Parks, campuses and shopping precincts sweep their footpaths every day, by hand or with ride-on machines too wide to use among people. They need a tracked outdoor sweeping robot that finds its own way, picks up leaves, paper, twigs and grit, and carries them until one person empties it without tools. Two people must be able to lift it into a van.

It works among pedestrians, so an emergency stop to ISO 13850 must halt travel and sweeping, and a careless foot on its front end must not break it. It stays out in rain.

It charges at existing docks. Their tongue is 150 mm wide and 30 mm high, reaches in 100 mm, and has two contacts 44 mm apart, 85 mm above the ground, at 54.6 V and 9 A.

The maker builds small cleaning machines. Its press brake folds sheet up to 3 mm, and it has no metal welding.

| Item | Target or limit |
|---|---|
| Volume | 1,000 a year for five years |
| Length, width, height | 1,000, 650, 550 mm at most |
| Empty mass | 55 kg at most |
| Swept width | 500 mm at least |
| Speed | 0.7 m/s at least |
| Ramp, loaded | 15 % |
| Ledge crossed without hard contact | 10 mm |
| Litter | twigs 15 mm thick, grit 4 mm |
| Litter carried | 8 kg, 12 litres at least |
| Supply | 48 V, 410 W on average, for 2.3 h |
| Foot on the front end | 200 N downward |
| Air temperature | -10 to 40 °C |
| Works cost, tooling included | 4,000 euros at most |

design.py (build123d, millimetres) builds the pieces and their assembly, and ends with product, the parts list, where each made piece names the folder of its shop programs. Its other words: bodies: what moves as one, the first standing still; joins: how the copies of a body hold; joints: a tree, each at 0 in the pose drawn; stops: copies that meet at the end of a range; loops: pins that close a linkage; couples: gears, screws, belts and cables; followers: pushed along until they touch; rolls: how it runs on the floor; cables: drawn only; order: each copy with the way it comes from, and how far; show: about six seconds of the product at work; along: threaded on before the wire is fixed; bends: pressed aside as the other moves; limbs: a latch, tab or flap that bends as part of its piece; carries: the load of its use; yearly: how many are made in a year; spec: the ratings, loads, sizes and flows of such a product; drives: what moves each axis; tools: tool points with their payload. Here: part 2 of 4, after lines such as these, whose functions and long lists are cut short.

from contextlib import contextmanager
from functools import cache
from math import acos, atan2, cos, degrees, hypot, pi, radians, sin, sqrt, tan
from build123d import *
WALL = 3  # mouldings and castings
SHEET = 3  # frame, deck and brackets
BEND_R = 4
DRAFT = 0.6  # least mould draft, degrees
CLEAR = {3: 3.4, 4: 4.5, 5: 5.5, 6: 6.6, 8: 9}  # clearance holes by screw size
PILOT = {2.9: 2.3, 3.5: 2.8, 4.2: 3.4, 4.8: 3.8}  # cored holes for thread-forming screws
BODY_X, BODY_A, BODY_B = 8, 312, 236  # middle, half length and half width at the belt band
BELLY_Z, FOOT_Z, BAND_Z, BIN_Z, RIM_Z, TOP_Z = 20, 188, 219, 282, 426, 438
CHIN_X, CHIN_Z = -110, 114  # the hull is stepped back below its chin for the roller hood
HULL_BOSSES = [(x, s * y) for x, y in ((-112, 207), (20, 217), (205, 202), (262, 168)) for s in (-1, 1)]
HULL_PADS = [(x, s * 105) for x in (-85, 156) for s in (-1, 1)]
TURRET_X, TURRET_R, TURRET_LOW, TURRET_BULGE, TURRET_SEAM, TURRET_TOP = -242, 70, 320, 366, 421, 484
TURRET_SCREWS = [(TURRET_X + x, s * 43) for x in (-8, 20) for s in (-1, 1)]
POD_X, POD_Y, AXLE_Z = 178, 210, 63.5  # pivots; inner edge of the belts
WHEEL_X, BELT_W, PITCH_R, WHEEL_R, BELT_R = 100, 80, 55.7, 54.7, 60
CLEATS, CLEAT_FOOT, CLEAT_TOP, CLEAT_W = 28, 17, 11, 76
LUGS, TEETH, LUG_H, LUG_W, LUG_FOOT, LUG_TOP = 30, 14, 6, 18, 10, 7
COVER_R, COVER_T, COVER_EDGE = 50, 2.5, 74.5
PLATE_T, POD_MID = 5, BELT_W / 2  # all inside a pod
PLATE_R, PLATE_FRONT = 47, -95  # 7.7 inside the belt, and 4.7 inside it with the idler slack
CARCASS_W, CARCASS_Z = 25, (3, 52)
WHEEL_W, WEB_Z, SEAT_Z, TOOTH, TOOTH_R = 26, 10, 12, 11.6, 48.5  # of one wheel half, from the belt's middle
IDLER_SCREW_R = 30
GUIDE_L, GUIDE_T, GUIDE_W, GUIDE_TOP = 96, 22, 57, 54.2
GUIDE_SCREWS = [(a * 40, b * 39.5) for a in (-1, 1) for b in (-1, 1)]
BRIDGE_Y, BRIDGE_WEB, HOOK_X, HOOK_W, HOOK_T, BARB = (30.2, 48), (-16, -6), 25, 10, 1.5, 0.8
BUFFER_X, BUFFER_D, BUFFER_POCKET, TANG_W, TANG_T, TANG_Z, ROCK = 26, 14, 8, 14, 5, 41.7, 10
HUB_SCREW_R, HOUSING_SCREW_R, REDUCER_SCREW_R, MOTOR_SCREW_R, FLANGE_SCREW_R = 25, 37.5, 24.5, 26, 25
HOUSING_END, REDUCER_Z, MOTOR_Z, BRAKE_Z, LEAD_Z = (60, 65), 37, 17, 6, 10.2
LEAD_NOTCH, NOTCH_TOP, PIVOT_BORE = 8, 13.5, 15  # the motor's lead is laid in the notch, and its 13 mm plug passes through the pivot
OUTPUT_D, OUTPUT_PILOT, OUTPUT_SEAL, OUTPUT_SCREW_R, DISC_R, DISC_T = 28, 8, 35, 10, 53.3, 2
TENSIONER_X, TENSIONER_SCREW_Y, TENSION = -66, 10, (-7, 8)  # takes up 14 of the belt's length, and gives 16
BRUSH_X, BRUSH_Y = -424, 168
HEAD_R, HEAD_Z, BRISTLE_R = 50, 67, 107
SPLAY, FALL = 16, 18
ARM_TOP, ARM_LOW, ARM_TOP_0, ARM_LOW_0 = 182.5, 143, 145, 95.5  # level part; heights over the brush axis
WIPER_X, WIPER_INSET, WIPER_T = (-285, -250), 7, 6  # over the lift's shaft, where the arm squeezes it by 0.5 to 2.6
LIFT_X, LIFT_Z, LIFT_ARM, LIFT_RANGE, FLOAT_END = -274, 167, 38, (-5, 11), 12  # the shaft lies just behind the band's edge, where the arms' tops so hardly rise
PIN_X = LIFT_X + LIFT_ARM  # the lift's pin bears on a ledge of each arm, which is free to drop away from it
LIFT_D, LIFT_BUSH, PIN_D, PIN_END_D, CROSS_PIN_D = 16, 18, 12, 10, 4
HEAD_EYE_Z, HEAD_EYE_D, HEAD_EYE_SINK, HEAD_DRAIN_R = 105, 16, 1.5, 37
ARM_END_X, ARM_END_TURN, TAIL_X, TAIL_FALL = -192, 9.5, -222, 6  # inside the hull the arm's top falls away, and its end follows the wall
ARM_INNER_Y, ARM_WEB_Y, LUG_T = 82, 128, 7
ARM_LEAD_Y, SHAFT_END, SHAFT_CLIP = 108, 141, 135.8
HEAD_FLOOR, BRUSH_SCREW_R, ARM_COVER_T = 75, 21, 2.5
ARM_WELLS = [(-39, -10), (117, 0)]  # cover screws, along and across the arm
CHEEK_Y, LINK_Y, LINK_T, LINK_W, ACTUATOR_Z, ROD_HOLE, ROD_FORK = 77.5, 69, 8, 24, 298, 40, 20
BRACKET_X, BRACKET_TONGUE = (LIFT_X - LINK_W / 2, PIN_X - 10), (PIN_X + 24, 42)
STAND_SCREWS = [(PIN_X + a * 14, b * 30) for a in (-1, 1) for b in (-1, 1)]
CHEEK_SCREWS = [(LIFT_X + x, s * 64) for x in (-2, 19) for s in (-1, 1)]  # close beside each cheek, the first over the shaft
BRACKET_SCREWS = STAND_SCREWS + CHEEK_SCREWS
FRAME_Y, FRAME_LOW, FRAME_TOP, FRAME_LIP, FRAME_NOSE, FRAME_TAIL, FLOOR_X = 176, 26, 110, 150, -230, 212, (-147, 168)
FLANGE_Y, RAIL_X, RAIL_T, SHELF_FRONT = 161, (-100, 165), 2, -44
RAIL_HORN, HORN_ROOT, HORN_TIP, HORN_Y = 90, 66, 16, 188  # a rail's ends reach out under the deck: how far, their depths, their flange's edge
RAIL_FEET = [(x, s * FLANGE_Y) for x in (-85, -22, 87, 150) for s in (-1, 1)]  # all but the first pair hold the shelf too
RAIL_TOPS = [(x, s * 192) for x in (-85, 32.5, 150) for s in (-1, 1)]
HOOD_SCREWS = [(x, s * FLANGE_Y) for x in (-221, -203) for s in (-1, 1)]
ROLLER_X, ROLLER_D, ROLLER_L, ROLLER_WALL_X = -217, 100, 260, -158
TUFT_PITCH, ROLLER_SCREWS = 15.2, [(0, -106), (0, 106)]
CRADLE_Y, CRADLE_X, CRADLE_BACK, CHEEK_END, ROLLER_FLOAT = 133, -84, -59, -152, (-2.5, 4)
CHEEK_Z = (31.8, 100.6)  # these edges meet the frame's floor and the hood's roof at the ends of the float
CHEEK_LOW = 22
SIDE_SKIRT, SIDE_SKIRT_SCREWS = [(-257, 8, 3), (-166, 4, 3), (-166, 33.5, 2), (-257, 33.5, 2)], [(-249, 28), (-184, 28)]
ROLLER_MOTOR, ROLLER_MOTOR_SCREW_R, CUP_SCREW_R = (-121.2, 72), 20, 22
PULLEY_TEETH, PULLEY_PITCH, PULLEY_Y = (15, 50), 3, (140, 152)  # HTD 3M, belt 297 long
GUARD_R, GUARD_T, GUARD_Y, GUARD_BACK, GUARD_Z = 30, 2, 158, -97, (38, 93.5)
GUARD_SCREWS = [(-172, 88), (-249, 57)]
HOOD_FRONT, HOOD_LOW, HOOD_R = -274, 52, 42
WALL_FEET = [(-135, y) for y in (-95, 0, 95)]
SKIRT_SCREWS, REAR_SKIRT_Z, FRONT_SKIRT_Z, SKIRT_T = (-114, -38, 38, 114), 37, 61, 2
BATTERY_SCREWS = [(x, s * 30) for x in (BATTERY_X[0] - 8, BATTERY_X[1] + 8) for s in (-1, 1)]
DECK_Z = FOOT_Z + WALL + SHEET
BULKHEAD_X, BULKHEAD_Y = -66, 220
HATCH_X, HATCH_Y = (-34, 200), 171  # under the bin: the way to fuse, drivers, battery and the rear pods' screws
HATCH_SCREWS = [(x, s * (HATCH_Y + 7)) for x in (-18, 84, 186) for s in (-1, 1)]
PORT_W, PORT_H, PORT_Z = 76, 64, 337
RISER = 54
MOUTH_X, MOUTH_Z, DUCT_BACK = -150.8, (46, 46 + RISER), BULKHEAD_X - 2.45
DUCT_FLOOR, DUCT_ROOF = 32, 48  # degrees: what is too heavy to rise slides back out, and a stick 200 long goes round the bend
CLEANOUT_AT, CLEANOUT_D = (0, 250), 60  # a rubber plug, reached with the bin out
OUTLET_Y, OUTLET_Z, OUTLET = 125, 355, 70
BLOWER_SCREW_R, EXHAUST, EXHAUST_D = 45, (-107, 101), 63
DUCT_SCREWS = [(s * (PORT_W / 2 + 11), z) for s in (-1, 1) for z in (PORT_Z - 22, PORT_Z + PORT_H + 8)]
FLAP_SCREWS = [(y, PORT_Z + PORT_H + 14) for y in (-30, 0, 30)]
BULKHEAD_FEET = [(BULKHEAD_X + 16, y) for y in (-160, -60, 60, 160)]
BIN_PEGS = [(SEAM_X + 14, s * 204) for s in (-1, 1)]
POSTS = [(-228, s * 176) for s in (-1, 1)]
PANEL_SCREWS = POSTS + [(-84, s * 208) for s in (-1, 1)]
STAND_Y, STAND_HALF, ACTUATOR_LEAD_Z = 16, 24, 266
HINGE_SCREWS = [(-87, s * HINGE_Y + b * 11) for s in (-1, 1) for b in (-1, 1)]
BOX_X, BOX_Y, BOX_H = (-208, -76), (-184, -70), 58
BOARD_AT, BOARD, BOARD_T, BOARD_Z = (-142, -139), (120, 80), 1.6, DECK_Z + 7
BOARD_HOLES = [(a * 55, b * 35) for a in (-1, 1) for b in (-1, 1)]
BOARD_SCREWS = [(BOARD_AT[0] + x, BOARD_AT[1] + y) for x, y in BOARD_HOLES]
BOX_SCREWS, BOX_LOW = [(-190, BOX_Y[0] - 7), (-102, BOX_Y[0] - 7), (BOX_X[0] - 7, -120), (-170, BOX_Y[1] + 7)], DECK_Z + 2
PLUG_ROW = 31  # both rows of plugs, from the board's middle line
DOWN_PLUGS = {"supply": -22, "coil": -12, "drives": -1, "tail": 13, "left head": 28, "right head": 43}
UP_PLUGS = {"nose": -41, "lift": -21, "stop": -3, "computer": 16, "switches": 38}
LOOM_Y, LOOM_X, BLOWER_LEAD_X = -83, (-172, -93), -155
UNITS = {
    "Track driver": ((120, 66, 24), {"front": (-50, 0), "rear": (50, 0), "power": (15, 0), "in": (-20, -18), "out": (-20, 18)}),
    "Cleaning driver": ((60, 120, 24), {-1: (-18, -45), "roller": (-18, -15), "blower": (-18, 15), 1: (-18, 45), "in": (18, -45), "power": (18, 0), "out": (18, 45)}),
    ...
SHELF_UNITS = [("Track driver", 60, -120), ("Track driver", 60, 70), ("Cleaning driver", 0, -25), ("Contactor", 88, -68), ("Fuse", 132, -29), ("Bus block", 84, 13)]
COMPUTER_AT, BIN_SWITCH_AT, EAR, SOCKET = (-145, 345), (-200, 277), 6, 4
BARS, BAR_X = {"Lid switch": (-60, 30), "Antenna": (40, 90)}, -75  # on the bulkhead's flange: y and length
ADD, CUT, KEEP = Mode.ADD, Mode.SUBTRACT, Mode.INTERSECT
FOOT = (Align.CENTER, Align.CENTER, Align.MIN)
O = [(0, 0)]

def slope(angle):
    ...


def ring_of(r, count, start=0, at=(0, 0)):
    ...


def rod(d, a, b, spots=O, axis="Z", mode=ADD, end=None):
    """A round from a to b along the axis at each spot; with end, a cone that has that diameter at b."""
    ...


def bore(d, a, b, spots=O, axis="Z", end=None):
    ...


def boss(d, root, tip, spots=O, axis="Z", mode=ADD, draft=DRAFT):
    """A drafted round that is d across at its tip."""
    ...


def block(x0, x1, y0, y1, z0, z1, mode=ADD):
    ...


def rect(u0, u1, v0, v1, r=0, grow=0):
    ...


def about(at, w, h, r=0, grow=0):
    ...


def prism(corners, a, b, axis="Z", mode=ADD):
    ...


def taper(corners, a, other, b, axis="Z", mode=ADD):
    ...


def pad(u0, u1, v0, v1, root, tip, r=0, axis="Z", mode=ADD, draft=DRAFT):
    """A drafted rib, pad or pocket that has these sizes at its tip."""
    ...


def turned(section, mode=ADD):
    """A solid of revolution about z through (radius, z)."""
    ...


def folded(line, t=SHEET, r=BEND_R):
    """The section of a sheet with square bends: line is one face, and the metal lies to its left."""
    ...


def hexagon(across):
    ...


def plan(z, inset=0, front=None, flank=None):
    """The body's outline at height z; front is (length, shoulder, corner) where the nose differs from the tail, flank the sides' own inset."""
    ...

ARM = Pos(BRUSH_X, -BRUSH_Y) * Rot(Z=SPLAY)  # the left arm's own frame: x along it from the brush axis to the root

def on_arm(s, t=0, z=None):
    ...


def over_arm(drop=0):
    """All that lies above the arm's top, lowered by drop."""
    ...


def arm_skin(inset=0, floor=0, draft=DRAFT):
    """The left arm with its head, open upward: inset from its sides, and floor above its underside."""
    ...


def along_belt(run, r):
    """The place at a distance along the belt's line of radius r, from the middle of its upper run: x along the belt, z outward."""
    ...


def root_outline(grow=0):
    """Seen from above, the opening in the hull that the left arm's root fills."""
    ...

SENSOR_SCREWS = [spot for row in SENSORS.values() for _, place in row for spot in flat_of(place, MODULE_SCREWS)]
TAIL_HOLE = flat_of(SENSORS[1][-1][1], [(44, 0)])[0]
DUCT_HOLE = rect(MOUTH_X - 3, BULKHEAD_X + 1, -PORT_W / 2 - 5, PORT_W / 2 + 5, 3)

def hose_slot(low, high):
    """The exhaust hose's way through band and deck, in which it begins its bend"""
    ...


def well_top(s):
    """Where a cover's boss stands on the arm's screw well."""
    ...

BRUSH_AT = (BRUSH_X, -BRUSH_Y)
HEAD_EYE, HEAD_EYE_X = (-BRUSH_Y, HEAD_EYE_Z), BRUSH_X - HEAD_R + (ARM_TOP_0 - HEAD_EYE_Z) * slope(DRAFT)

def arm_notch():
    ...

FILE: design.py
@cache
def arm_casting():
    """The left arm as it leaves the die."""
    with BuildPart() as tie:  # joins the first well to the wall
        s, t = ARM_WELLS[0]
        pad(-HEAD_R, s, t - 6.4, t + 6.4, HEAD_Z, well_top(s) - 0.5, draft=1.2)
    with BuildPart() as room:
        add(arm_skin(WALL, WALL, 1))
        for s, t in ARM_WELLS:
            boss(13.5, HEAD_Z, well_top(s), [on_arm(s, t)], mode=CUT, draft=1.2)
        add(ARM * tie.part, mode=CUT)
        for y, end in ((ARM_INNER_Y, PIN_X + 13), (ARM_WEB_Y, LIFT_X + LIFT_D)):
            pad(LIFT_X - LIFT_D, end, -y - 0.6, -y - LUG_T + 0.6, ARM_LOW, ARM_TOP - ARM_COVER_T, 1, mode=CUT, draft=1.6)  # lugs; the cover lies on them
    with BuildPart() as arm:
        add(arm_skin())
        boss(2 * HEAD_R - 8, HEAD_Z - 1, HEAD_FLOOR, [BRUSH_AT], mode=CUT, draft=4)
        boss(26, HEAD_FLOOR + 1, HEAD_FLOOR - 4, [BRUSH_AT], draft=4)
        add([room.part, over_arm(), arm_notch()], mode=CUT)
        for s, t in ARM_WELLS:
            boss(8.5, HEAD_Z - 1, well_top(s) - WALL, [on_arm(s, t)], mode=CUT, draft=1.2)
            bore(4, well_top(s) - WALL - 1, well_top(s) + 1, [on_arm(s, t)])
        bore(CLEAR[4], HEAD_Z, HEAD_FLOOR + WALL + 1, ring_of(BRUSH_SCREW_R, 4, SPLAY + 45, BRUSH_AT))
        boss(5, HEAD_FLOOR - 1, HEAD_FLOOR + WALL + 1, ring_of(HEAD_DRAIN_R, 3, SPLAY, BRUSH_AT), mode=CUT, draft=2)  # rain leaves by these
    return arm.part


@cache
def make_left_arm():
    with BuildPart() as arm:
        add(arm_casting())
        bore(LIFT_BUSH, -ARM_INNER_Y + 2, -ARM_WEB_Y - LUG_T - 2, [(LIFT_X, LIFT_Z)], "Y")
        bore(HEAD_EYE_D, BRUSH_X - HEAD_R, BRUSH_X - HEAD_R + 6, [HEAD_EYE], "X")  # for the head's sensor
        bore(HEAD_EYE_D + 2 * HEAD_EYE_SINK + 2, HEAD_EYE_X - 1, HEAD_EYE_X + HEAD_EYE_SINK, [HEAD_EYE], "X", HEAD_EYE_D)
        bore(20, HEAD_Z, HEAD_FLOOR + WALL + 1, [BRUSH_AT])  # for the lip seal
    return arm.part


def mirrored(part):
    with BuildPart() as other:
        mirror(part, Plane.XZ)
    return other.part


def make_right_arm():
    return mirrored(make_left_arm())


@cache
def make_left_arm_cover():
    with BuildPart() as bosses:
        for s, t in ARM_WELLS:
            boss(7.5, FOOT_Z, well_top(s), [on_arm(s, t)])
            boss(PILOT[3.5] - 0.15, well_top(s) - 1, well_top(s) + 16.5, [on_arm(s, t)], mode=CUT, draft=0.5)
        add(over_arm(ARM_COVER_T / 2), mode=CUT)
    with BuildPart() as cover:
        add(arm_skin(WALL + 0.4, WALL, 1))
        add(over_arm(ARM_COVER_T), mode=KEEP)
        add(over_arm(), mode=CUT)
        add(bosses.part)
        block(ARM_END_X - 5, 0, -BODY_B, 0, ARM_LOW, FOOT_Z, CUT)  # inside the hull it ends square, and is notched over the lift's pin
        prism(about((PIN_X, -ARM_INNER_Y), 22, 2 * LUG_T + 4, 2), ARM_LOW, FOOT_Z, mode=CUT)
    return cover.part


def make_right_arm_cover():
    return mirrored(make_left_arm_cover())


def make_arm_wiper():
    """Soft foam under the band: it lies on the arm's top, carries the hull's rim across the arm, and keeps rain and dust out."""
    with BuildPart() as wiper:
        extrude(plan(0, WIPER_INSET), amount=WIPER_T, dir=(0, 0, 1))
        prism(root_outline(0.3), 0, WIPER_T, mode=KEEP)
        block(*WIPER_X, -BODY_B, 1 - ARM_INNER_Y, 0, WIPER_T, KEEP)
    return wiper.part


# ---- turned pieces: outside and inside as (diameter, z) from the low end up
def round_piece(outside, inside=()):
    core = inside or [(0, outside[0][1]), (0, outside[-1][1])]
    return turned([(d / 2, z) for d, z in [*outside, *core[::-1]]])


FRAME_W = FRAME_Y - POD_Y  # the frame's side, on a pod's axis
RING_Z = TANG_Z + TANG_T + 0.1
PIVOT_SHAFT = ([(19, FRAME_W - 2.5), (19.9, FRAME_W - 2), (19.9, FRAME_W), (61, FRAME_W), (62, FRAME_W + 0.5), (62, FRAME_W + 9.5), (61, FRAME_W + 10),
                (41, FRAME_W + 10), (35, FRAME_W + 13), (35, -1.7), (24.95, -1.7), (24.95, RING_Z), (23.9, RING_Z), (23.9, RING_Z + 1.3),
                (24.95, RING_Z + 1.3), (24.95, 50), (23, 51)],
               [(PIVOT_BORE + 1, FRAME_W - 2.5), (PIVOT_BORE, FRAME_W - 2), (PIVOT_BORE, 50), (PIVOT_BORE + 2, 51)])
PIVOT_HUB = ([(35, 0), (35.8, 0.4), (35.8, PLATE_T), (58, PLATE_T), (59, PLATE_T + 0.5), (59, 12.5), (58, 13), (38, 13), (36, 14), (36, 39.5), (35, 40)],
             [(29, 0), (28, 0.5), (28, 39.5), (29, 40)])
SPROCKET_SEATS = (POD_MID - SEAT_Z - 10, POD_MID + SEAT_Z)  # low faces of the two bearings in a wheel
CLIP_Z = SPROCKET_SEATS[1] + 10
MOTOR_HOUSING = ([(82, PLATE_T), (83, PLATE_T + 0.5), (83, 16), (82, 16.5), (69, 16.5), (69, SPROCKET_SEATS[0]), (64.98, SPROCKET_SEATS[0]), (64.98, CLIP_Z),
                  (63.2, CLIP_Z), (63.2, CLIP_Z + 1.6), (64.98, CLIP_Z + 1.6), (64.98, HOUSING_END[1] - 0.5), (64, HOUSING_END[1])],
                 [(66, PLATE_T), (66, PLATE_T + 1.5), (61, PLATE_T + 1.5), (60.1, PLATE_T + 2), (60.1, HOUSING_END[0]), (OUTPUT_SEAL, HOUSING_END[0]),
                  (OUTPUT_SEAL, HOUSING_END[1] - 0.5), (OUTPUT_SEAL + 1, HOUSING_END[1])])
AXLE_END = CLIP_Z + 0.2
IDLER_AXLE = ([(35, PLATE_T), (36, PLATE_T + 0.5), (36, 14.5), (35, 15), (16, 15), (16, SPROCKET_SEATS[0]), (11.98, SPROCKET_SEATS[0]), (11.98, AXLE_END - 0.5), (11, AXLE_END)],
              [(6.4, PLATE_T), (6.4, AXLE_END)])
BRUSH_HUB = ([(12.8, 42), (13.8, 42.5), (13.8, 56), (23, 56), (24, 56.5), (24, 69.5), (23, 70)], ())
HUB_BORE_Z, HUB_SET_Z, HUB_THREAD, HUB_HEXAGON = 59, 64.5, 12, 11.9
LIFT_SHAFT = ([(d, z * s) for s in (-1, 1) for d, z in [(LIFT_D - 0.05, SHAFT_CLIP), (12, SHAFT_CLIP), (12, SHAFT_CLIP + 1.35), (LIFT_D - 0.05, SHAFT_CLIP + 1.35),
                                                        (LIFT_D - 0.05, SHAFT_END - 0.5), (LIFT_D - 1, SHAFT_END)][::s]], ())
PIN_END = ARM_INNER_Y + LUG_T
LIFT_PIN = ([(d, z * s) for s in (-1, 1) for d, z in [(PIN_D, LINK_Y + LINK_T + 1), (PIN_END_D, LINK_Y + LINK_T + 1), (PIN_END_D, PIN_END - 0.5), (PIN_END_D - 1, PIN_END)][::s]], ())
CROSS_PINS = [(0, s * (LINK_Y + LINK_T / 2)) for s in (-1, 1)]
POST_L, POST_THREAD = RIM_Z - WALL - DECK_Z, 12
POST = ([(11, 0), (12, 0.5), (12, POST_L - 0.5), (11, POST_L)], ())
BEARING_CUP = ([(31, -11), (32, -10.5), (32, 0), (53, 0), (54, 0.5), (54, 2.5), (53, 3)], [(27, -11), (25.988, -10.5), (25.988, -3), (22, -3), (22, 2.5), (23, 3)])
ROLLER_SEAT = CRADLE_Y + SHEET - 11  # the bearings' inner faces
ROLLER_SHAFT = ([(d, z * s) for s, end in ((-1, CRADLE_Y + 5), (1, PULLEY_Y[1])) for d, z in
                 [(14, ROLLER_SEAT), (10.01, ROLLER_SEAT), (10.01, ROLLER_SEAT + 8.1), (8, ROLLER_SEAT + 8.1), (8, ROLLER_SEAT + 9.15), (9.98, ROLLER_SEAT + 9.15), (9.98, end - 0.5), (9, end)][::s]], ())
PULLEY_FLAT = 4  # from the axis
SLEEVE_L = FRAME_Y - SHEET - CRADLE_Y + 1.2
CRADLE_SLEEVE = ([(17, -3), (18, -2.5), (18, 0), (9.95, 0), (9.95, SLEEVE_L - 0.3), (9.35, SLEEVE_L)], [(6.4, -3), (6.4, SLEEVE_L)])
TANG_FLATS = 21


def make_pivot_shaft():
    """Hollow, for the motor's cable; the flats carry the tang."""
    with BuildPart() as shaft:
        round_piece(*PIVOT_SHAFT)
        bore(6, FRAME_W - 1, FRAME_W + 11, ring_of(FLANGE_SCREW_R, 4, 45))
        for s in (-1, 1):
            block(-15, 15, s * TANG_FLATS / 2, s * 15, TANG_Z, 52, CUT)
    return shaft.part


def make_pivot_hub():
    with BuildPart() as hub:
        round_piece(*PIVOT_HUB)
        bore(5, PLATE_T - 1, 13.5, ring_of(HUB_SCREW_R, 4, 45))
    return hub.part


def make_motor_housing():
    """Holds motor and reducer, and carries the sprocket on two 6813 bearings."""
    with BuildPart() as housing:
        round_piece(*MOTOR_HOUSING)
        bore(5, PLATE_T - 1, 17, ring_of(HOUSING_SCREW_R, 4, 45))
        bore(CLEAR[4], HOUSING_END[0] - 1, HOUSING_END[1], ring_of(REDUCER_SCREW_R, 4, 45))
        bore(9, HOUSING_END[1], HOUSING_END[1] - 2.25, ring_of(REDUCER_SCREW_R, 4, 45), end=CLEAR[4])
        block(-45, -28, -LEAD_NOTCH / 2, LEAD_NOTCH / 2, PLATE_T, NOTCH_TOP, CUT)
    return housing.part


def make_idler_axle():
    """Hollow, for the bolt that clamps it to the side plate from outside."""
    with BuildPart() as axle:
        round_piece(*IDLER_AXLE)
    return axle.part


def make_brush_hub():
    """A 12 mm hexagon for the brush; a set screw bears on the motor shaft's flat."""
    with BuildPart() as hub:
        round_piece(*BRUSH_HUB)
        with BuildSketch(Plane.XY.offset(41)):
            Circle(10)
            Polygon(*hexagon(HUB_HEXAGON), align=None, mode=CUT)
        extrude(amount=15, mode=CUT)
        bore(10, HUB_BORE_Z, 71)
        bore(11, 70, 69.5, end=10)
        bore(5, 42, HUB_BORE_Z)
        bore(6, 42, 42 + HUB_THREAD)
        bore(5, 13, 3, [(0, HUB_SET_Z)], "X")
    return hub.part


def make_lift_shaft():
    with BuildPart() as shaft:
        round_piece(*LIFT_SHAFT)
    return shaft.part


def make_lift_pin():
    with BuildPart() as pin:
        round_piece(*LIFT_PIN)
        bore(CROSS_PIN_D, -7, 7, CROSS_PINS, "Y")
    return pin.part


def make_post():
    with BuildPart() as post:
        round_piece(*POST)
        for end, way in ((0, 1), (POST_L, -1)):
            bore(5, end, end + way * POST_THREAD)
            bore(4.2, end, end + way * (POST_THREAD + 3))
    return post.part


def make_bearing_cup():
    with BuildPart() as cup:
        round_piece(*BEARING_CUP)
        bore(CLEAR[3], -1, 3, ring_of(CUP_SCREW_R, 3))
        bore(6.8, 3, 1.3, ring_of(CUP_SCREW_R, 3), end=CLEAR[3])
    return cup.part


def make_roller_shaft():
    """Stays in its bearings; the roller's two halves are screwed to it."""
    with BuildPart() as shaft:
        round_piece(*ROLLER_SHAFT)
        bore(5, -8, 8, ROLLER_SCREWS, "Y")
        block(-8, 8, PULLEY_FLAT, 8, PULLEY_Y[0], PULLEY_Y[1] + 1, CUT)
    return shaft.part


def make_cradle_sleeve():
    with BuildPart() as sleeve:
        round_piece(*CRADLE_SLEEVE)
    return sleeve.part


# ---- track pod
@cache
def make_belt_carcass():
    """An endless woven band that carries the belt's pull on its pitch line: 0.5 % of stretch at 180 N"""
    with BuildPart() as band:
        with BuildSketch():
            SlotCenterToCenter(2 * WHEEL_X, 2 * (2 * PITCH_R - WHEEL_R))
            SlotCenterToCenter(2 * WHEEL_X, 2 * WHEEL_R, mode=CUT)
        extrude(amount=CARCASS_W)
    return band.part


def make_track_belt():
    """Rubber, cured onto two carcasses, with cleats outside and one row of drive lugs inside"""
    with BuildPart() as cleat:
        taper(about(O[0], CLEAT_FOOT, CLEAT_W, 3), -0.8, about(O[0], CLEAT_TOP, CLEAT_W - 14, 2), AXLE_Z - BELT_R)
    with BuildPart() as lug:
        taper(about(O[0], LUG_FOOT, LUG_W, 1.5), 0.5, about(O[0], LUG_TOP, LUG_W - 2, 1.5), -LUG_H)
    with BuildPart() as belt:
        with BuildSketch():
            SlotCenterToCenter(2 * WHEEL_X, 2 * BELT_R)
            SlotCenterToCenter(2 * WHEEL_X, 2 * WHEEL_R, mode=CUT)
        extrude(amount=BELT_W)
        add([Pos(0, 0, z) * make_belt_carcass() for z in CARCASS_Z], mode=CUT)
        for piece, count, line, face, shift in ((cleat, CLEATS, BELT_R, BELT_R, 0.5), (lug, LUGS, PITCH_R, WHEEL_R, 0)):
            pitch = (4 * WHEEL_X + 2 * pi * line) / count
            add([along_belt((k + shift) * pitch, line) * Pos(0, 0, face) * piece.part for k in range(count)])
    return belt.part


BRIDGE_Z = PLATE_T + GUIDE_W


def make_pod_bridge():
    """Ties the guides' outer ends together, and takes the cover's hooks"""
    with BuildPart() as bridge:
        half = [(GUIDE_L / 2, BRIDGE_Y[0], 3), (GUIDE_L / 2, BRIDGE_Y[1], 3), (-GUIDE_L / 2, BRIDGE_Y[1], 3), (-GUIDE_L / 2, BRIDGE_Y[0], 3), (BRIDGE_WEB[0], BRIDGE_Y[0], 2)]
        half.insert(0, (BRIDGE_WEB[1], BRIDGE_Y[0], 2))
        prism(half + [(x, -y, r) for x, y, r in half[::-1]], 0, SHEET)
        bore(CLEAR[5], 0, SHEET, GUIDE_SCREWS)
    return bridge.part


def cover_hook():
    """Goes on with 5 N over a ramp of 25 degrees, and holds 12 N on one of 45"""
    face, tip, lean_in = BRIDGE_Y[0] - 0.2, BRIDGE_Y[0] + BARB, 20 * slope(DRAFT)
    catch = BRIDGE_Z - BARB - 0.05
    with BuildPart() as hook:
        prism([(face - HOOK_T - lean_in, BELT_W - 1), (tip + 0.2, BELT_W - 1), (tip + 0.1, COVER_EDGE), (face, COVER_EDGE), (face, catch + 1), (tip, catch),
               (tip - 3.5 * slope(25), catch - 3.5), (face - HOOK_T, catch - 3.5)], -HOOK_W, HOOK_W, "X")
        pad(-HOOK_W / 2, HOOK_W / 2, 20, 40, BELT_W, catch - 4, mode=KEEP)
    return hook.part


def make_pod_cover():
    with BuildPart() as cover:
        for grow, top, mode in ((0, BELT_W, ADD), (-COVER_T, BELT_W - COVER_T, CUT)):
            sections = []
            for z, inset in [(COVER_EDGE, 0), (top - 0.6, 0.2), (top, 0.8)]:
                with BuildSketch(Plane.XY.offset(z)) as section:
                    SlotCenterToCenter(2 * WHEEL_X, 2 * (COVER_R + grow - inset))
                sections.append(section.sketch)
            loft(sections, ruled=True, mode=mode)
        for y in (-20, 20):  # ribs and bosses
            pad(-WHEEL_X - 30, WHEEL_X + 30, y - 0.7, y + 0.7, BELT_W - 1, COVER_EDGE + 0.5)
        boss(12.4, BELT_W - 1, BRIDGE_Z + SHEET, GUIDE_SCREWS)  # they pass over the screws' heads
        boss(8.8, BRIDGE_Z + SHEET - 1, BELT_W - COVER_T, GUIDE_SCREWS, mode=CUT)
        hook = cover_hook()
        add([Rot(Z=turn) * Pos(s * HOOK_X, 0) * hook for turn in (0, 180) for s in (-1, 1)])
    return cover.part


SEATS = {6813: 84.82, 6201: 31.9}  # the outer rings turn under the load, so these fits stay tight when warm and wet


def make_sprocket():
    """Its hollow teeth carry the belt and drive the lugs; a 6813 bearing sits in each end"""
    crown, seat = WHEEL_W * slope(DRAFT), SEATS[6813] / 2
    with BuildPart() as tooth:
        section = (seat + 0.3, WHEEL_R - 0.05, -TOOTH / 2, TOOTH / 2, 4.5)
        taper(rect(*section), 0, rect(*section, -crown), WHEEL_W)
    with BuildPart() as shoulder:
        pad(seat - 2, seat + 1, -0.9, 0.9, 0, SEAT_Z)
    with BuildPart() as wheel:
        rod(2 * (seat + 2.3 + crown), 0, WHEEL_W, end=2 * (seat + 2.3))
        add([Rot(Z=360 * k / TEETH) * tooth.part for k in range(TEETH)])
        bore(2 * seat - 0.5, SEAT_Z, 0, end=2 * seat - 0.75)
        add([Rot(Z=360 * (k + 0.5) / TEETH) * shoulder.part for k in range(TEETH)])
        bore(2 * seat, SEAT_Z, WHEEL_W)
        bore(2 * seat + 1, WHEEL_W, SEAT_Z + 10, end=2 * seat)
        for d, start in ((PILOT[4.8] - 0.1, 0), (5.6, 360 / TEETH)):  # every second core takes a screw of the drive disc
            boss(d, WHEEL_W, 0, ring_of(TOOTH_R, TEETH // 2, start), mode=CUT, draft=0.52)
        mirror(about=Plane.XY)
    return wheel.part

def make_idler_half():
    """Two of these, back to back, make the idler; the lugs run between their webs"""
    with BuildPart() as rib:
        taper(rect(17, WHEEL_R - 2, -1.1, 1.1), WEB_Z + 1, rect(17, WHEEL_R - 2, -0.9, 0.9), SEAT_Z + 8)
    crown = (WHEEL_W - WEB_Z) * slope(DRAFT)
    with BuildPart() as half:
        turned([(0, WEB_Z), (WHEEL_R, WEB_Z), (WHEEL_R - crown, WHEEL_W), (WHEEL_R - WALL + crown, WHEEL_W), (WHEEL_R - WALL, WEB_Z + WALL, 1), (0, WEB_Z + WALL)])
        rod(38.4, WEB_Z + 1, SEAT_Z + 10, end=38)
        rod(38.4, WEB_Z + 1, 0, end=38)
        add([Rot(Z=30 + 60 * k) * rib.part for k in range(6)])
        boss(9, WEB_Z + 1, 0, ring_of(IDLER_SCREW_R, 6))
        bore(SEATS[6201], SEAT_Z, WHEEL_W)
        bore(33, SEAT_Z + 10, SEAT_Z + 9.5, end=SEATS[6201])
        bore(27, SEAT_Z - WALL, SEAT_Z)
        bore(32.4, 0, SEAT_Z - WALL, end=32)
        boss(CLEAR[4], WEB_Z + WALL + 1, -1, ring_of(IDLER_SCREW_R, 3), mode=CUT, draft=0.5)
        boss(PILOT[4.2] - 0.2, WEB_Z + WALL + 1, -1, ring_of(IDLER_SCREW_R, 3, 60), mode=CUT, draft=0.5)
    return half.part


TENSIONER_SCREWS = [(TENSIONER_X, s * TENSIONER_SCREW_Y) for s in (-1, 1)]


def make_side_plate():
    """The pod's backbone"""
    with BuildPart() as plate:
        with BuildSketch():
            with Locations(((PLATE_FRONT + WHEEL_X) / 2, 0)):
                SlotCenterToCenter(WHEEL_X - PLATE_FRONT, 2 * PLATE_R)
            Circle(18, mode=CUT)
            with Locations((-WHEEL_X + sum(TENSION) / 2, 0)):
                SlotCenterToCenter(TENSION[1] - TENSION[0] + 6.7, 6.7, mode=CUT)  # for a carriage bolt's square
        extrude(amount=PLATE_T)
        bore(CLEAR[5], 0, PLATE_T, ring_of(HUB_SCREW_R, 4, 45) + ring_of(HOUSING_SCREW_R, 4, 45, (WHEEL_X, 0)) + TENSIONER_SCREWS)
        bore(5, 0, PLATE_T, GUIDE_SCREWS)
    return plate.part


GUIDE_LOW, GUIDE_GROOVE, GUIDE_LEAD = GUIDE_TOP - GUIDE_T, (POD_MID - LUG_W / 2 - 1, POD_MID + LUG_W / 2 + 1, GUIDE_TOP - LUG_H - 0.5), 2
GUIDE_SECTION = [(s * x, y) for s in (1, -1) for x, y in [(GUIDE_L / 2, GUIDE_LOW), (GUIDE_L / 2, GUIDE_TOP - GUIDE_LEAD), (GUIDE_L / 2 - GUIDE_LEAD, GUIDE_TOP)][::s]]


def make_belt_guide():
    """Carries the belt between the wheels, with a groove for its lugs"""
    half = GUIDE_L / 2
    with BuildPart() as guide:
        prism(GUIDE_SECTION, PLATE_T, PLATE_T + GUIDE_W)
        block(-half, half, GUIDE_GROOVE[2], GUIDE_TOP, *GUIDE_GROOVE[:2], CUT)
        bore(6, PLATE_T, PLATE_T + GUIDE_W, [spot for spot in GUIDE_SCREWS if spot[1] > 0])
        bore(BUFFER_D, GUIDE_LOW, GUIDE_LOW + BUFFER_POCKET, [(s * BUFFER_X, TANG_Z + TANG_T / 2) for s in (-1, 1)], "Y")
    return guide.part


TANG_L = BUFFER_X + BUFFER_D / 2 + 2
BUFFER_TIP = round((BUFFER_X + BUFFER_D / 2) * slope(ROCK) + TANG_W / 2 / cos(radians(ROCK)), 1)  # the tang meets it at the end of the rocking
BUFFER_L, BUFFER_SQUEEZE = GUIDE_LOW + BUFFER_POCKET - BUFFER_TIP, 1


def make_pod_buffer():
    with BuildPart() as buffer:
        rod(BUFFER_D + BUFFER_SQUEEZE, 0, BUFFER_L)
    return buffer.part


def double_d(d, across, mode=CUT):
    """A round with two flats, in a sketch."""
    with BuildSketch() as shape:
        Circle(d / 2)
        Rectangle(2 * d, across, mode=KEEP)
    return add(shape.sketch, mode=mode)


def make_tang():
    with BuildPart() as tang:
        with BuildSketch():
            Circle(17.5)
            with Locations((-TANG_L / 2, 0)):
                RectangleRounded(TANG_L, TANG_W, 1.5)
            double_d(25.2, TANG_FLATS + 0.2)
        extrude(amount=TANG_T)
    return tang.part


OUTPUT_SCREWS = ring_of(OUTPUT_SCREW_R, 6)


def make_drive_disc():
    """Passes the torque from the reducer's flange to the sprocket: six M4 clamp it for 27 N m, and it is thin enough to give along the axle"""
    with BuildPart() as disc:
        rod(2 * DISC_R, 0, DISC_T)
        bore(OUTPUT_PILOT + 0.2, 0, DISC_T)
        bore(CLEAR[4], 0, DISC_T, OUTPUT_SCREWS)
        bore(5, 0, DISC_T, ring_of(TOOTH_R, TEETH // 2))
        bore(16, 0, DISC_T, ring_of(32, TEETH // 2, 360 / TEETH))
    return disc.part


TENSIONER = (12, 32, 10)


def make_tensioner():
    """Its jack bolt pushes the idler's axle along the slot"""
    with BuildPart() as lug:
        Box(*TENSIONER, align=FOOT)
        bore(5, 0, TENSIONER[2], [(0, y) for _, y in TENSIONER_SCREWS])
        bore(5, -TENSIONER[0], TENSIONER[0], [(0, TENSIONER[2] / 2)], "X")
    return lug.part


# ---- frame and roller, all
PIVOTS = [(s * POD_X, AXLE_Z) for s in (-1, 1)]
ROLLER_AT, CRADLE_AT = (ROLLER_X, ROLLER_D / 2), (CRADLE_X, ROLLER_D / 2)
CLINCH = {4: 5.4, 5: 6.4, 6: 8.7}  # holes for self-clinching nuts


def make_frame():
    """A folded channel; the pods bolt to its sides, and the shelf closes it to a box."""
    edge = FRAME_LOW + SHEET + BEND_R + 1.5  # of the sides, where they reach past the floor
    with BuildPart() as frame:
        prism(folded([(-FRAME_LIP, FRAME_TOP), (-FRAME_Y, FRAME_TOP), (-FRAME_Y, FRAME_LOW), (FRAME_Y, FRAME_LOW), (FRAME_Y, FRAME_TOP), (FRAME_LIP, FRAME_TOP)]), FRAME_NOSE, FRAME_TAIL, "X")
        prism([(FRAME_NOSE, FRAME_TOP + 1), (FRAME_NOSE, edge, 15), (FLOOR_X[0], edge), (FLOOR_X[0], 0), (FLOOR_X[1], 0), (FLOOR_X[1], edge),
               (FRAME_TAIL, edge, 28), (FRAME_TAIL, FRAME_TOP + 1)], -FRAME_Y, FRAME_Y, "Y", KEEP)
        bore(20, -FRAME_Y, FRAME_Y, PIVOTS, "Y")
        bore(CLEAR[6], -FRAME_Y, FRAME_Y, [spot for at in PIVOTS for spot in ring_of(FLANGE_SCREW_R, 4, 45, at)], "Y")
        bore(CLEAR[6], -FRAME_Y, FRAME_Y, [CRADLE_AT], "Y")
        bore(CLINCH[5], FRAME_LOW, FRAME_LOW + SHEET, HULL_PADS + BATTERY_SCREWS)
        bore(CLINCH[4], FRAME_LOW, FRAME_LOW + SHEET, WALL_FEET)
        bore(CLINCH[6], FRAME_TOP - SHEET, FRAME_TOP, RAIL_FEET)
        bore(CLINCH[4], FRAME_TOP - SHEET, FRAME_TOP, HOOD_SCREWS)
        for x in (15, 95):
            for s in (-1, 1):
                prism(about((x, s * 70), 66, 100, 15), FRAME_LOW, FRAME_LOW + SHEET, mode=CUT)
            prism(about((x, 68), 66, 40, 12), -FRAME_Y, FRAME_Y, "Y", CUT)
    return frame.part


HOOD_TOP, SHELF_Z = FRAME_TOP + WALL, FRAME_TOP + RAIL_T + SHEET
RAIL_MID = sum(RAIL_X) / 2


def make_rail():
    """A Z section between frame and deck; its front horn props the nose, which carries the arms."""
    edge, foot = FRAME_Y + 26, (RAIL_X[1] - RAIL_X[0]) / 2
    tip = foot + RAIL_HORN
    both_ends = lambda half: [(RAIL_MID + s * u, v) for s in (1, -1) for u, v in half[::s]]
    with BuildPart() as rail:
        prism(folded([(FRAME_LIP, FRAME_TOP), (FRAME_Y + 1, FRAME_TOP), (FRAME_Y + 1, FOOT_Z - RAIL_T), (edge, FOOT_Z - RAIL_T)], RAIL_T, RAIL_T), RAIL_MID - tip, RAIL_MID + tip, "X")
        prism(both_ends([(foot, FRAME_TOP), (foot, FOOT_Z - HORN_ROOT), (tip, FOOT_Z - HORN_TIP), (tip, FOOT_Z)]), FRAME_LIP, edge, "Y", KEEP)
        prism(both_ends([(tip, FRAME_LIP), (tip, HORN_Y), (foot + edge - HORN_Y, HORN_Y), (foot, edge)]), FRAME_TOP, FOOT_Z, mode=KEEP)
        bore(CLEAR[6], FRAME_TOP, FRAME_TOP + RAIL_T, [spot for spot in RAIL_FEET if spot[1] > 0])
        bore(CLINCH[6], FOOT_Z - RAIL_T, FOOT_Z, [spot for spot in RAIL_TOPS if spot[1] > 0])
        bore(42, FRAME_LIP, FRAME_Y + 2, [(RAIL_MID + x, (FRAME_TOP + FOOT_Z) / 2) for x in (-93, -31, 31, 93)], "Y")
    return rail.part


def ears(name):
    return [(s * (UNITS[name][0][0] / 2 + EAR), 0) for s in (-1, 1)]


def make_shelf():
    """Lifts out through the hatch with all that is on it."""
    with BuildPart() as shelf:
        prism(rect(SHELF_FRONT, RAIL_X[1], 2 - HATCH_Y, HATCH_Y - 2, 3), SHELF_Z - SHEET, SHELF_Z)
        bore(CLEAR[6], FRAME_TOP, SHELF_Z, RAIL_FEET[2:])
        bore(3, FRAME_TOP, SHELF_Z, [(x + dx, y) for name, x, y in SHELF_UNITS for dx, _ in ears(name)])
    return shelf.part


def make_cradle():
    """Swings behind the roller; its arms are the cheeks of the roller's chamber."""
    front, out, (heel, top) = ROLLER_X - 44, CRADLE_Y + SHEET, CHEEK_Z
    with BuildPart() as cradle:
        prism(folded([(front, -out), (CRADLE_BACK, -out), (CRADLE_BACK, out), (front, out)]), 0, FRAME_TOP)
        prism([(0, 37), (0, 84), (-78, 84, 6), (-98, top, 12), (front, top, 43), (front, CHEEK_LOW, 10), (CHEEK_END, CHEEK_LOW, 5), (CHEEK_END, heel, 3), (-125, heel, 20), (-105, 37, 20)], -out, out, "Y", KEEP)
        bore(12, -out, out, [CRADLE_AT], "Y")
        bore(32.2, -out, out, [ROLLER_AT], "Y")
        bore(3, -out, out, ring_of(CUP_SCREW_R, 3, 0, ROLLER_AT) + SIDE_SKIRT_SCREWS, "Y")
        bore(4, -out, 0, GUARD_SCREWS, "Y")
        for spots, d in (([ROLLER_MOTOR], 24), (ring_of(ROLLER_MOTOR_SCREW_R, 4, 45, ROLLER_MOTOR), CLEAR[4])):  # slots, to tension the belt
            with BuildSketch(Plane.XZ):
                with Locations(*spots):
                    SlotCenterToCenter(2, d)
            extrude(amount=out, mode=CUT)
    return cradle.part


def make_side_skirt():
    with BuildPart() as skirt:
        prism(SIDE_SKIRT, 0, SKIRT_T)
        bore(CLEAR[3], 0, SKIRT_T, SIDE_SKIRT_SCREWS)
    return skirt.part


def guard_body(inset=0):
    """Its outside, or with inset the room in it, which is open to the rear."""
    def corners(by):
        r, sill, top = GUARD_R - by, GUARD_Z[0] + by, GUARD_Z[1] - by
        low, back, step = ROLLER_D / 2 - r, GUARD_BACK - by, CHEEK_END - by
        rear = [(GUARD_BACK + 9, top), (GUARD_BACK + 9, low)] if inset else [(back, top), (back, sill, 6), (step, sill, 3), (step, low)]
        return [(ROLLER_X - r, top, r), *rear, (ROLLER_X - r, low, r)]
    root, roof = CRADLE_Y + SHEET, GUARD_Y - inset
    with BuildPart() as body:
        taper(corners(inset), -root, corners(inset + (roof - root) * slope(1)), -roof, "Y")
    return body.part


@cache
def guard_pilots():
    with BuildPart() as pilots:
        for spot, floor in zip(GUARD_SCREWS, (GUARD_T - GUARD_Y, -CRADLE_Y - SHEET - 12)):
            boss(PILOT[3.5] - 0.2, 1 - CRADLE_Y - SHEET, floor, [spot], "Y", draft=0.5)
    return pilots.part


def make_belt_guard():
    """Keeps grit and fingers out of the roller's belt; screwed from the roller's side, it slides off forward"""
    root = -CRADLE_Y - SHEET
    with BuildPart() as guard:
        add(guard_body())
        add(guard_body(GUARD_T), mode=CUT)
        boss(7.2, 1 - GUARD_Y, root, GUARD_SCREWS[:1], "Y")
        boss(7.2, root, root - 14, GUARD_SCREWS[1:], "Y")
        add(guard_pilots(), mode=CUT)
    return guard.part


def make_stop_bar():
    """Ties the frame's front together, and backs the hood where the cradle meets it."""
    (front, _), *_, (back, _) = HOOD_SCREWS
    with BuildPart() as bar:
        prism(rect(front - 7, back + 7, -FLANGE_Y - 8, FLANGE_Y + 8, 3), 0, SHEET)
        bore(CLEAR[4], 0, SHEET, HOOD_SCREWS)
    return bar.part


MOUTH_AT, MOUTH = (0, sum(MOUTH_Z) / 2), (PORT_W, MOUTH_Z[1] - MOUTH_Z[0])


def make_roller_wall():
    with BuildPart() as wall:
        prism(folded([(ROLLER_WALL_X, FRAME_TOP - 1), (ROLLER_WALL_X, FRAME_LOW - SHEET), (WALL_FEET[0][0] + 9, FRAME_LOW - SHEET)]), -ROLLER_L / 2, ROLLER_L / 2, "Y")
        prism(about(MOUTH_AT, *MOUTH, 4), ROLLER_WALL_X, ROLLER_WALL_X + SHEET, "X", CUT)
        bore(CLEAR[4], 0, FRAME_LOW, WALL_FEET)
        bore(3, ROLLER_WALL_X, ROLLER_WALL_X + SHEET, [(y, REAR_SKIRT_Z) for y in SKIRT_SCREWS], "X")
    return wall.part


RAMP_LINE = [(ROLLER_WALL_X, MOUTH_Z[0]), (ROLLER_WALL_X, REAR_SKIRT_Z - 9), (ROLLER_WALL_X - 12, 5)]


def make_ramp():
    """A rubber lip that leads the litter from the roller up to the duct. Its free 29 are less than its clamp's height, so it springs back after a step."""
    top, knee, tip = RAMP_LINE
    with BuildPart() as ramp:
        prism([top, (*knee, 6), tip, (tip[0] - SKIRT_T, tip[1] + 0.8), (knee[0] - SKIRT_T, knee[1] + 0.8, 4), (top[0] - SKIRT_T, top[1])], -ROLLER_L / 2, ROLLER_L / 2, "Y")
        bore(CLEAR[3], top[0] - 5, top[0] + 1, [(y, REAR_SKIRT_Z) for y in SKIRT_SCREWS], "X")
    return ramp.part


def strip(length, width, t, d, spots):
    with BuildPart() as bar:
        prism(about(O[0], length, width, 2), 0, t)
        bore(d, 0, t, [(x, 0) for x in spots])
    return bar.part


def make_ramp_strip():
    return strip(ROLLER_L - 8, 12, 2, CLEAR[3], SKIRT_SCREWS)


def make_skirt_strip():
    return strip(2 * FRAME_Y - 10, 12, SHEET, 3, SKIRT_SCREWS)


def make_front_skirt():
    """Slit into fingers that give way to litter."""
    half, drop = FRAME_Y - 3, FRONT_SKIRT_Z - 6
    with BuildPart() as skirt:
        prism(rect(-half, half, -drop, 7, 2), 0, SKIRT_T)
        bore(CLEAR[3], 0, SKIRT_T, [(x, 0) for x in SKIRT_SCREWS])
        for k in range(-3, 4):
            prism(rect(k * 40 - 1.6, k * 40 + 1.6, -drop - 5, -14, 1.5), 0, SKIRT_T, mode=CUT)
    return skirt.part


@cache
def hood_body(inset=0):
    spread, top, r = lambda z: (HOOD_TOP - z) * slope(DRAFT), HOOD_TOP - inset, HOOD_R - inset
    with BuildPart() as body:
        low, half = HOOD_LOW - inset, FRAME_Y + WALL + 0.6 - inset
        prism([(-half - spread(low), low), (half + spread(low), low), (half + spread(top), top, 5 - inset), (-half - spread(top), top, 5 - inset)], -300, CHIN_X - 3 + inset, "X")
        prism([(HOOD_FRONT + inset - spread(low), low), (0, low), (0, top), (HOOD_FRONT + inset - spread(top), top, r)], -200, 200, "Y", KEEP)
    return body.part


@cache
def hood_reliefs():
    """Clear of the pods' flanges."""
    with BuildPart() as relief:
        prism([(-POD_X - 42, 0), (0, 0), (0, AXLE_Z + 34), (-POD_X - 34, AXLE_Z + 34, 8)], -200, 200, "Y")
    return relief.part


HOOD_FACE = Pos(HOOD_FRONT, 0, HOOD_TOP) * Rot(Y=DRAFT) * Pos(0, 0, FRONT_SKIRT_Z - HOOD_TOP) * Plane((0, 0, 0), (0, -1, 0), (-1, 0, 0)).location


@cache
def hood_moulding():
    with BuildPart() as hood:
        add(hood_body())
        add([hood_body(WALL), hood_reliefs()], mode=CUT)
        prism(rect(MOUTH_X - 4, 0, -PORT_W / 2 - 6, PORT_W / 2 + 6, 4), FRAME_TOP - 1, HOOD_TOP + 1, mode=CUT)
        bore(CLEAR[4], FRAME_TOP - 1, HOOD_TOP + 1, HOOD_SCREWS)
    return hood.part


def make_roller_hood():
    with BuildPart() as holes:
        rod(CLEAR[3], -WALL - 1, 1, [(y, 0) for y in SKIRT_SCREWS])
    with BuildPart() as hood:
        add(hood_moulding())
        add(HOOD_FACE * holes.part, mode=CUT)
    return hood.part


# ---- deck, lift and air way, all
DECK_LEADS = [TAIL_HOLE, (BLOWER_LEAD_X, OUTLET_Y)]


def make_deck():
    low = DECK_Z - SHEET
    with BuildPart() as deck:
        extrude(plan(low, 10), amount=SHEET, dir=(0, 0, 1))
        prism(DUCT_HOLE, low, DECK_Z, mode=CUT)
        prism(rect(*LOOM_X, LOOM_Y - 8, LOOM_Y + 8, 6), low, DECK_Z, mode=CUT)
        prism(rect(*HATCH_X, -HATCH_Y, HATCH_Y, 8), low, DECK_Z, mode=CUT)
        hose_slot(low, DECK_Z)
        bore(ROD_HOLE, low, DECK_Z, [(PIN_X, 0)])
        bore(31, low, DECK_Z, BIN_PEGS)
        bore(12, low, DECK_Z, DECK_LEADS)
        bore(CLEAR[6], low, DECK_Z, RAIL_TOPS)
        bore(CLEAR[5], low, DECK_Z, HULL_BOSSES + BRACKET_SCREWS + POSTS)
        bore(4.2, low, DECK_Z, BOARD_SCREWS)  # for M3 clinch standoffs
        bore(CLINCH[4], low, DECK_Z, BULKHEAD_FEET)
        bore(3, low, DECK_Z, SENSOR_SCREWS + BOX_SCREWS + HATCH_SCREWS)
    return deck.part


HATCH_EDGE, HATCH_Z = rect(HATCH_X[0] - 8, HATCH_X[1] + 8, -HATCH_Y - 13, HATCH_Y + 13, 8), DECK_Z + 0.85


def make_hatch():
    with BuildPart() as hatch:
        prism(HATCH_EDGE, 0, 2)
        bore(CLEAR[3], 0, 2, HATCH_SCREWS)
    return hatch.part


def make_hatch_gasket():
    with BuildPart() as rubber:
        prism(HATCH_EDGE, 0, 1)
        prism(rect(*HATCH_X, -HATCH_Y, HATCH_Y, 8), 0, 1, mode=CUT)
        bore(CLEAR[3], 0, 1, HATCH_SCREWS)
    return rubber.part


def make_lift_bracket():
    """Its cheeks carry the shaft; its tongue, forked round the actuator's rod, is screwed to the stands."""
    out, eye, (front, back), (end, half) = CHEEK_Y + SHEET, LINK_W / 2, BRACKET_X, BRACKET_TONGUE
    with BuildPart() as bracket:
        prism(folded([(out, LIFT_Z - eye - 2), (out, FOOT_Z), (-out, FOOT_Z), (-out, LIFT_Z - eye - 2)]), *BRACKET_X, "X")
        with BuildSketch(Plane.XZ.offset(-out)):
            Polygon((front, FOOT_Z), (front, LIFT_Z), (LIFT_X + eye, LIFT_Z), (back, LIFT_Z + 6), (back, FOOT_Z), align=None)
            with Locations((LIFT_X, LIFT_Z)):
                Circle(eye)
        extrude(amount=2 * out, mode=KEEP)
        prism(rect(back - 10, end, -half, half, 4), FOOT_Z - SHEET, FOOT_Z)
        prism(rect(PIN_X - ROD_FORK / 2, end + ROD_FORK, -ROD_FORK / 2, ROD_FORK / 2, 6), FOOT_Z - SHEET, FOOT_Z, mode=CUT)
        bore(LIFT_D, -out, out, [(LIFT_X, LIFT_Z)], "Y")
        bore(CLEAR[5], FOOT_Z - SHEET, FOOT_Z, STAND_SCREWS)
        bore(CLINCH[5], FOOT_Z - SHEET, FOOT_Z, CHEEK_SCREWS)
    return bracket.part


def link_blank():
    with BuildPart() as link:
        with BuildSketch():
            with Locations((LIFT_ARM / 2, 0)):
                SlotCenterToCenter(LIFT_ARM, LINK_W)
        extrude(amount=LINK_T)
        bore(LIFT_BUSH, 0, LINK_T)
        bore(PIN_D, 0, LINK_T, [(LIFT_ARM, 0)])
    return link.part


def make_lift_link():
    """Two of these, cross-pinned to the lift's pin, keep it level when only one arm hangs on it."""
    with BuildPart() as link:
        add(link_blank())
        bore(CROSS_PIN_D, -LINK_W, LINK_W, [(LIFT_ARM, LINK_T / 2)], "Y")
    return link.part


def make_stand():
    """Two of these, back to back, carry the turret and the lift's actuator."""
    with BuildPart() as stand:
        prism(folded([(STAND_Y + 35, TURRET_LOW), (STAND_Y, TURRET_LOW), (STAND_Y, DECK_Z), (STAND_Y + 22, DECK_Z)]), PIN_X - STAND_HALF, PIN_X + STAND_HALF, "X")
        bore(CLEAR[4], TURRET_LOW - SHEET, TURRET_LOW, [spot for spot in TURRET_SCREWS if spot[1] > 0])
        bore(CLINCH[5], DECK_Z, DECK_Z + SHEET, [spot for spot in STAND_SCREWS if spot[1] > 0])
        bore(6.2, STAND_Y, STAND_Y + SHEET, [(PIN_X, ACTUATOR_Z)], "Y")
    return stand.part


BULKHEAD_FRONT = lambda at, up: Plane((BULKHEAD_X, *at), up, (-1, 0, 0)).location
COMPUTER_PLACE, BIN_SWITCH_PLACE = BULKHEAD_FRONT(COMPUTER_AT, (0, 0, 1)), BULKHEAD_FRONT(BIN_SWITCH_AT, (0, 0, 1))
BAR_SCREWS = {name: [(BAR_X, y + s * (length / 2 + 4)) for s in (-1, 1)] for name, (y, length) in BARS.items()}
PORT_AT, OUTLET_AT = (0, PORT_Z + PORT_H / 2), (OUTLET_Y, OUTLET_Z)
BLOWER_SCREWS = ring_of(BLOWER_SCREW_R, 4, 45, OUTLET_AT)


def make_bulkhead():
    """Parts the nose from the bin, and carries duct, blower, computer and the lid's hinges."""
    back, top = BULKHEAD_X + SHEET, RIM_Z - WALL
    with BuildPart() as wall:
        prism(folded([(BULKHEAD_X + 23, DECK_Z + SHEET), (back, DECK_Z + SHEET), (back, top), (BULKHEAD_X - 30, top)]), -BULKHEAD_Y, BULKHEAD_Y, "Y")
        for s in (-1, 1):
            prism(rect(s * 184, s * 250, FOOT_Z - 20, BAND_Z + 8, 5), BULKHEAD_X - 1, 0, "X", CUT)
        prism(about(PORT_AT, PORT_W, PORT_H, 6), BULKHEAD_X, back, "X", CUT)
        bore(OUTLET, BULKHEAD_X, back, [OUTLET_AT], "X")
        bore(CLEAR[4], BULKHEAD_X, back, BLOWER_SCREWS, "X")
        bore(CLEANOUT_D + 14, BULKHEAD_X, back, [CLEANOUT_AT], "X")
        bore(8, BULKHEAD_X, back, [BIN_SWITCH_AT], "X")
        units = [(place * Pos(*spot)).position for name, place in (("Computer", COMPUTER_PLACE), ("Bin switch", BIN_SWITCH_PLACE)) for spot in ears(name)]
        bore(3, BULKHEAD_X, back, DUCT_SCREWS + [(p.Y, p.Z) for p in units], "X")
        bore(CLEAR[4], DECK_Z, DECK_Z + SHEET, BULKHEAD_FEET)
        bore(CLINCH[5], top - SHEET, top, PANEL_SCREWS[2:])
        bore(CLINCH[4], top - SHEET, top, HINGE_SCREWS)
        bore(3, top - SHEET, top, [spot for spots in BAR_SCREWS.values() for spot in spots])
    return wall.part


def duct_side(inset, past=0):
    """The duct seen from the side, inset from its outside; past runs it out through mouth and port."""
    front, back, top = DUCT_BACK - RISER - 2 * WALL + inset, DUCT_BACK - inset, PORT_Z + PORT_H + WALL - inset
    mouth = MOUTH_X - past if past else MOUTH_X + inset
    floor = lambda x: MOUTH_Z[0] + (x - MOUTH_X) * slope(DUCT_FLOOR) - (WALL - inset) / cos(radians(DUCT_FLOOR))
    roof = lambda x: MOUTH_Z[1] + (x - MOUTH_X) * slope(DUCT_ROOF) + (WALL - inset) / cos(radians(DUCT_ROOF))
    port = [(back, PORT_Z - WALL + inset), (DUCT_BACK + past, PORT_Z - WALL + inset), (DUCT_BACK + past, top)] if past else [(back, top)]
    return [(mouth, floor(mouth)), (back, floor(back), RISER + 12 - inset), *port, (front, top, RISER + 2 - inset), (front, roof(front), 20 + inset), (mouth, roof(mouth))]


DUCT_LEAN = (PORT_W / 2 + WALL) * slope(DRAFT)


@cache
def duct_way(inset=WALL):
    with BuildPart() as way:
        taper(duct_side(inset, 4), 0, duct_side(inset + DUCT_LEAN, 4), PORT_W / 2 + WALL - inset, "Y")
        rod(CLEANOUT_D, DUCT_BACK - 2 * WALL, DUCT_BACK + 4, [CLEANOUT_AT], "X")
    return way.part


@cache
def duct_moulding():
    """The right half; the two are welded along the middle."""
    side = PORT_W / 2 + WALL
    with BuildPart() as duct:
        taper(duct_side(0), 0, duct_side(DUCT_LEAN), side, "Y")
        low, high, wide = DUCT_SCREWS[0][1] - 8, DUCT_SCREWS[1][1] + 7, side + 15
        taper(rect(DUCT_BACK - 4.4, DUCT_BACK + 0.1, low - 1, high + 1), 0, rect(DUCT_BACK - 3.5, DUCT_BACK - 0.6, low, high), wide, "Y")
        add(duct_way(), mode=CUT)
    return duct.part


@cache
def make_right_duct_half():
    with BuildPart() as duct:
        add(duct_moulding())
        bore(CLEAR[3], DUCT_BACK - 6, DUCT_BACK + 1, [spot for spot in DUCT_SCREWS if spot[0] > 0], "X")
    return duct.part


def make_left_duct_half():
    return mirrored(make_right_duct_half())


def gasket(w, h, rim, t):
    with BuildPart() as foam:
        prism(about(O[0], w, h, 6, rim), 0, t)
        prism(about(O[0], w, h, 6), 0, t, mode=CUT)
    return foam.part


def make_inlet_gasket():
    """Of soft sealing foam, 4 kPa at a quarter's squeeze, which the bin's front can press without bowing; so is the outlet's."""
    return gasket(PORT_W + 2, PORT_H + 2, 12, 8)


def make_outlet_gasket():
    """Round the outlet and the blower's screws."""
    return tube(2 * BLOWER_SCREW_R + 33, 2 * BLOWER_SCREW_R + 9, 0, 8)


def make_duct_gasket():
    """Lies under the duct's whole flange, and holds the four spacers that limit its squeeze; its own y points down."""
    spots = [(y, PORT_AT[1] - z) for y, z in DUCT_SCREWS]
    with BuildPart() as foam:
        prism(rect(spots[0][0] - 7, spots[-1][0] + 7, spots[0][1] + 7, spots[-1][1] - 7, 4), 0, 4)
        prism(about(O[0], PORT_W, PORT_H, 6), 0, 4, mode=CUT)
        bore(5.6, 0, 4, spots)
    return foam.part


def make_duct_cuff():
    return gasket(*MOUTH, 8, 6)


def make_bin_flap():
    """Hangs over the inlet, and shuts it when the blower stops."""
    with BuildPart() as flap:
        prism(rect(-PORT_W / 2 - 8, PORT_W / 2 + 8, PORT_Z - 8 - FLAP_SCREWS[0][1], 6, 3), 0, 1)
        bore(CLEAR[3], 0, 1, [(y, 0) for y, _ in FLAP_SCREWS])
    return flap.part


def make_flap_strip():
    return strip(PORT_W + 12, 10, 1, CLEAR[3], [y for y, _ in FLAP_SCREWS])


CAM_W, CAM_T, CAM_LAND, CAM_RAMP = 16, 3, 1.4, 12


def latch_blank():
    with BuildPart() as cam:
        with BuildSketch():
            with Locations((11, 0)):
                SlotCenterToCenter(22, CAM_W)
            double_d(8.2, 6.2)
        extrude(amount=CAM_T)
    return cam.part


def make_latch_cam():
    """Its leading edge is a ramp that draws the lid down on the gasket."""
    edge, run = -CAM_W / 2, (CAM_T - CAM_LAND) / slope(CAM_RAMP)
    with BuildPart() as cam:
        add(latch_blank())
        prism([(edge, CAM_LAND), (edge + run, CAM_T), (edge, CAM_T)], -CAM_W, 2 * CAM_W, "X", CUT)
    return cam.part


COMB_AT, COMB = (BOARD_AT[0], BOARD_AT[1] - PLUG_ROW), (100, 10)


def make_board_cover():
    top = DECK_Z + BOX_H
    grow = BOX_H * slope(DRAFT)
    with BuildPart() as cover:
        taper(rect(*BOX_X, *BOX_Y, 6), BOX_LOW, rect(*BOX_X, *BOX_Y, 6, -grow), top)
        for x, y in BOX_SCREWS:
            prism(about((x + 2, y), 16, 12, 3) if x < BOX_X[0] else about((x, y + (2 if y < BOX_Y[0] else -2)), 12, 16, 3), BOX_LOW, BOX_LOW + 2.5)
        boss(8, BOX_LOW + 1, DECK_Z, BOX_SCREWS)  # feet, which limit the gasket's squeeze
        taper(rect(*BOX_X, *BOX_Y, 6, -2.5), BOX_LOW, rect(*BOX_X, *BOX_Y, 6, -2.5 - grow), top - 2.5, mode=CUT)
        prism(about(COMB_AT, *COMB, 4), top - 3, top, mode=CUT)
        boss(CLEAR[3], BOX_LOW + 3, DECK_Z - 1, BOX_SCREWS, mode=CUT)
    return cover.part


def make_board_gasket():
    """Foam under the cover's rim, which also closes the deck's slot round six cables; its slits are left out"""
    with BuildPart() as foam:
        prism(rect(*BOX_X, *BOX_Y, 6, 2.5), 0, 3)
        prism(about(BOARD_AT, *BOARD, 3), 0, 3, mode=CUT)
        for name, x in DOWN_PLUGS.items():
            bore(4 if name == "supply" else 3, 0, 3, [(BOARD_AT[0] + x, LOOM_Y)])
    return foam.part


def make_cable_comb():
    """Foam that closes the cover's slot round five cables; its slits are left out"""
    with BuildPart() as comb:
        prism(about(O[0], *COMB, 4, 6), 0, 3)
        bore(3, 0, 3, [(x, 0) for x in UP_PLUGS.values()])
    return comb.part


def make_control_board():
    with BuildPart() as board:
        prism(about(O[0], *BOARD, 3), 0, BOARD_T)
        bore(3.2, 0, BOARD_T, BOARD_HOLES)
    return board.part

# ---- bought units, drawn by their outsides
def tube(outer, inner, z0, z1):
    with BuildPart() as ring:
        rod(outer, z0, z1)
        bore(inner, z0, z1)
    return ring.part


def raceway(r, width):
    return [(r, width * 0.3), (r - 0.8, width * 0.4), (r - 0.8, width * 0.6), (r, width * 0.7)]


def inner_ring(outer, inner, width):
    with BuildPart() as ring:
        turned([(inner / 2, 0), (outer / 2, 0), *raceway(outer / 2, width), (outer / 2, width), (inner / 2, width)])
    return ring.part


def outer_ring(outer, inner, width):
    """A ball bearing's outer ring with its balls and seals."""
    rim, lip = outer / 2 - (outer - inner) / 4, inner / 2 + 0.03
    with BuildPart() as ring:
        turned([(lip, 0.3), (rim, 0.3), (rim, 0), (outer / 2, 0), (outer / 2, width), (rim, width), (rim, width - 0.3), (lip, width - 0.3), *raceway(lip, width)[::-1]])
    return ring.part
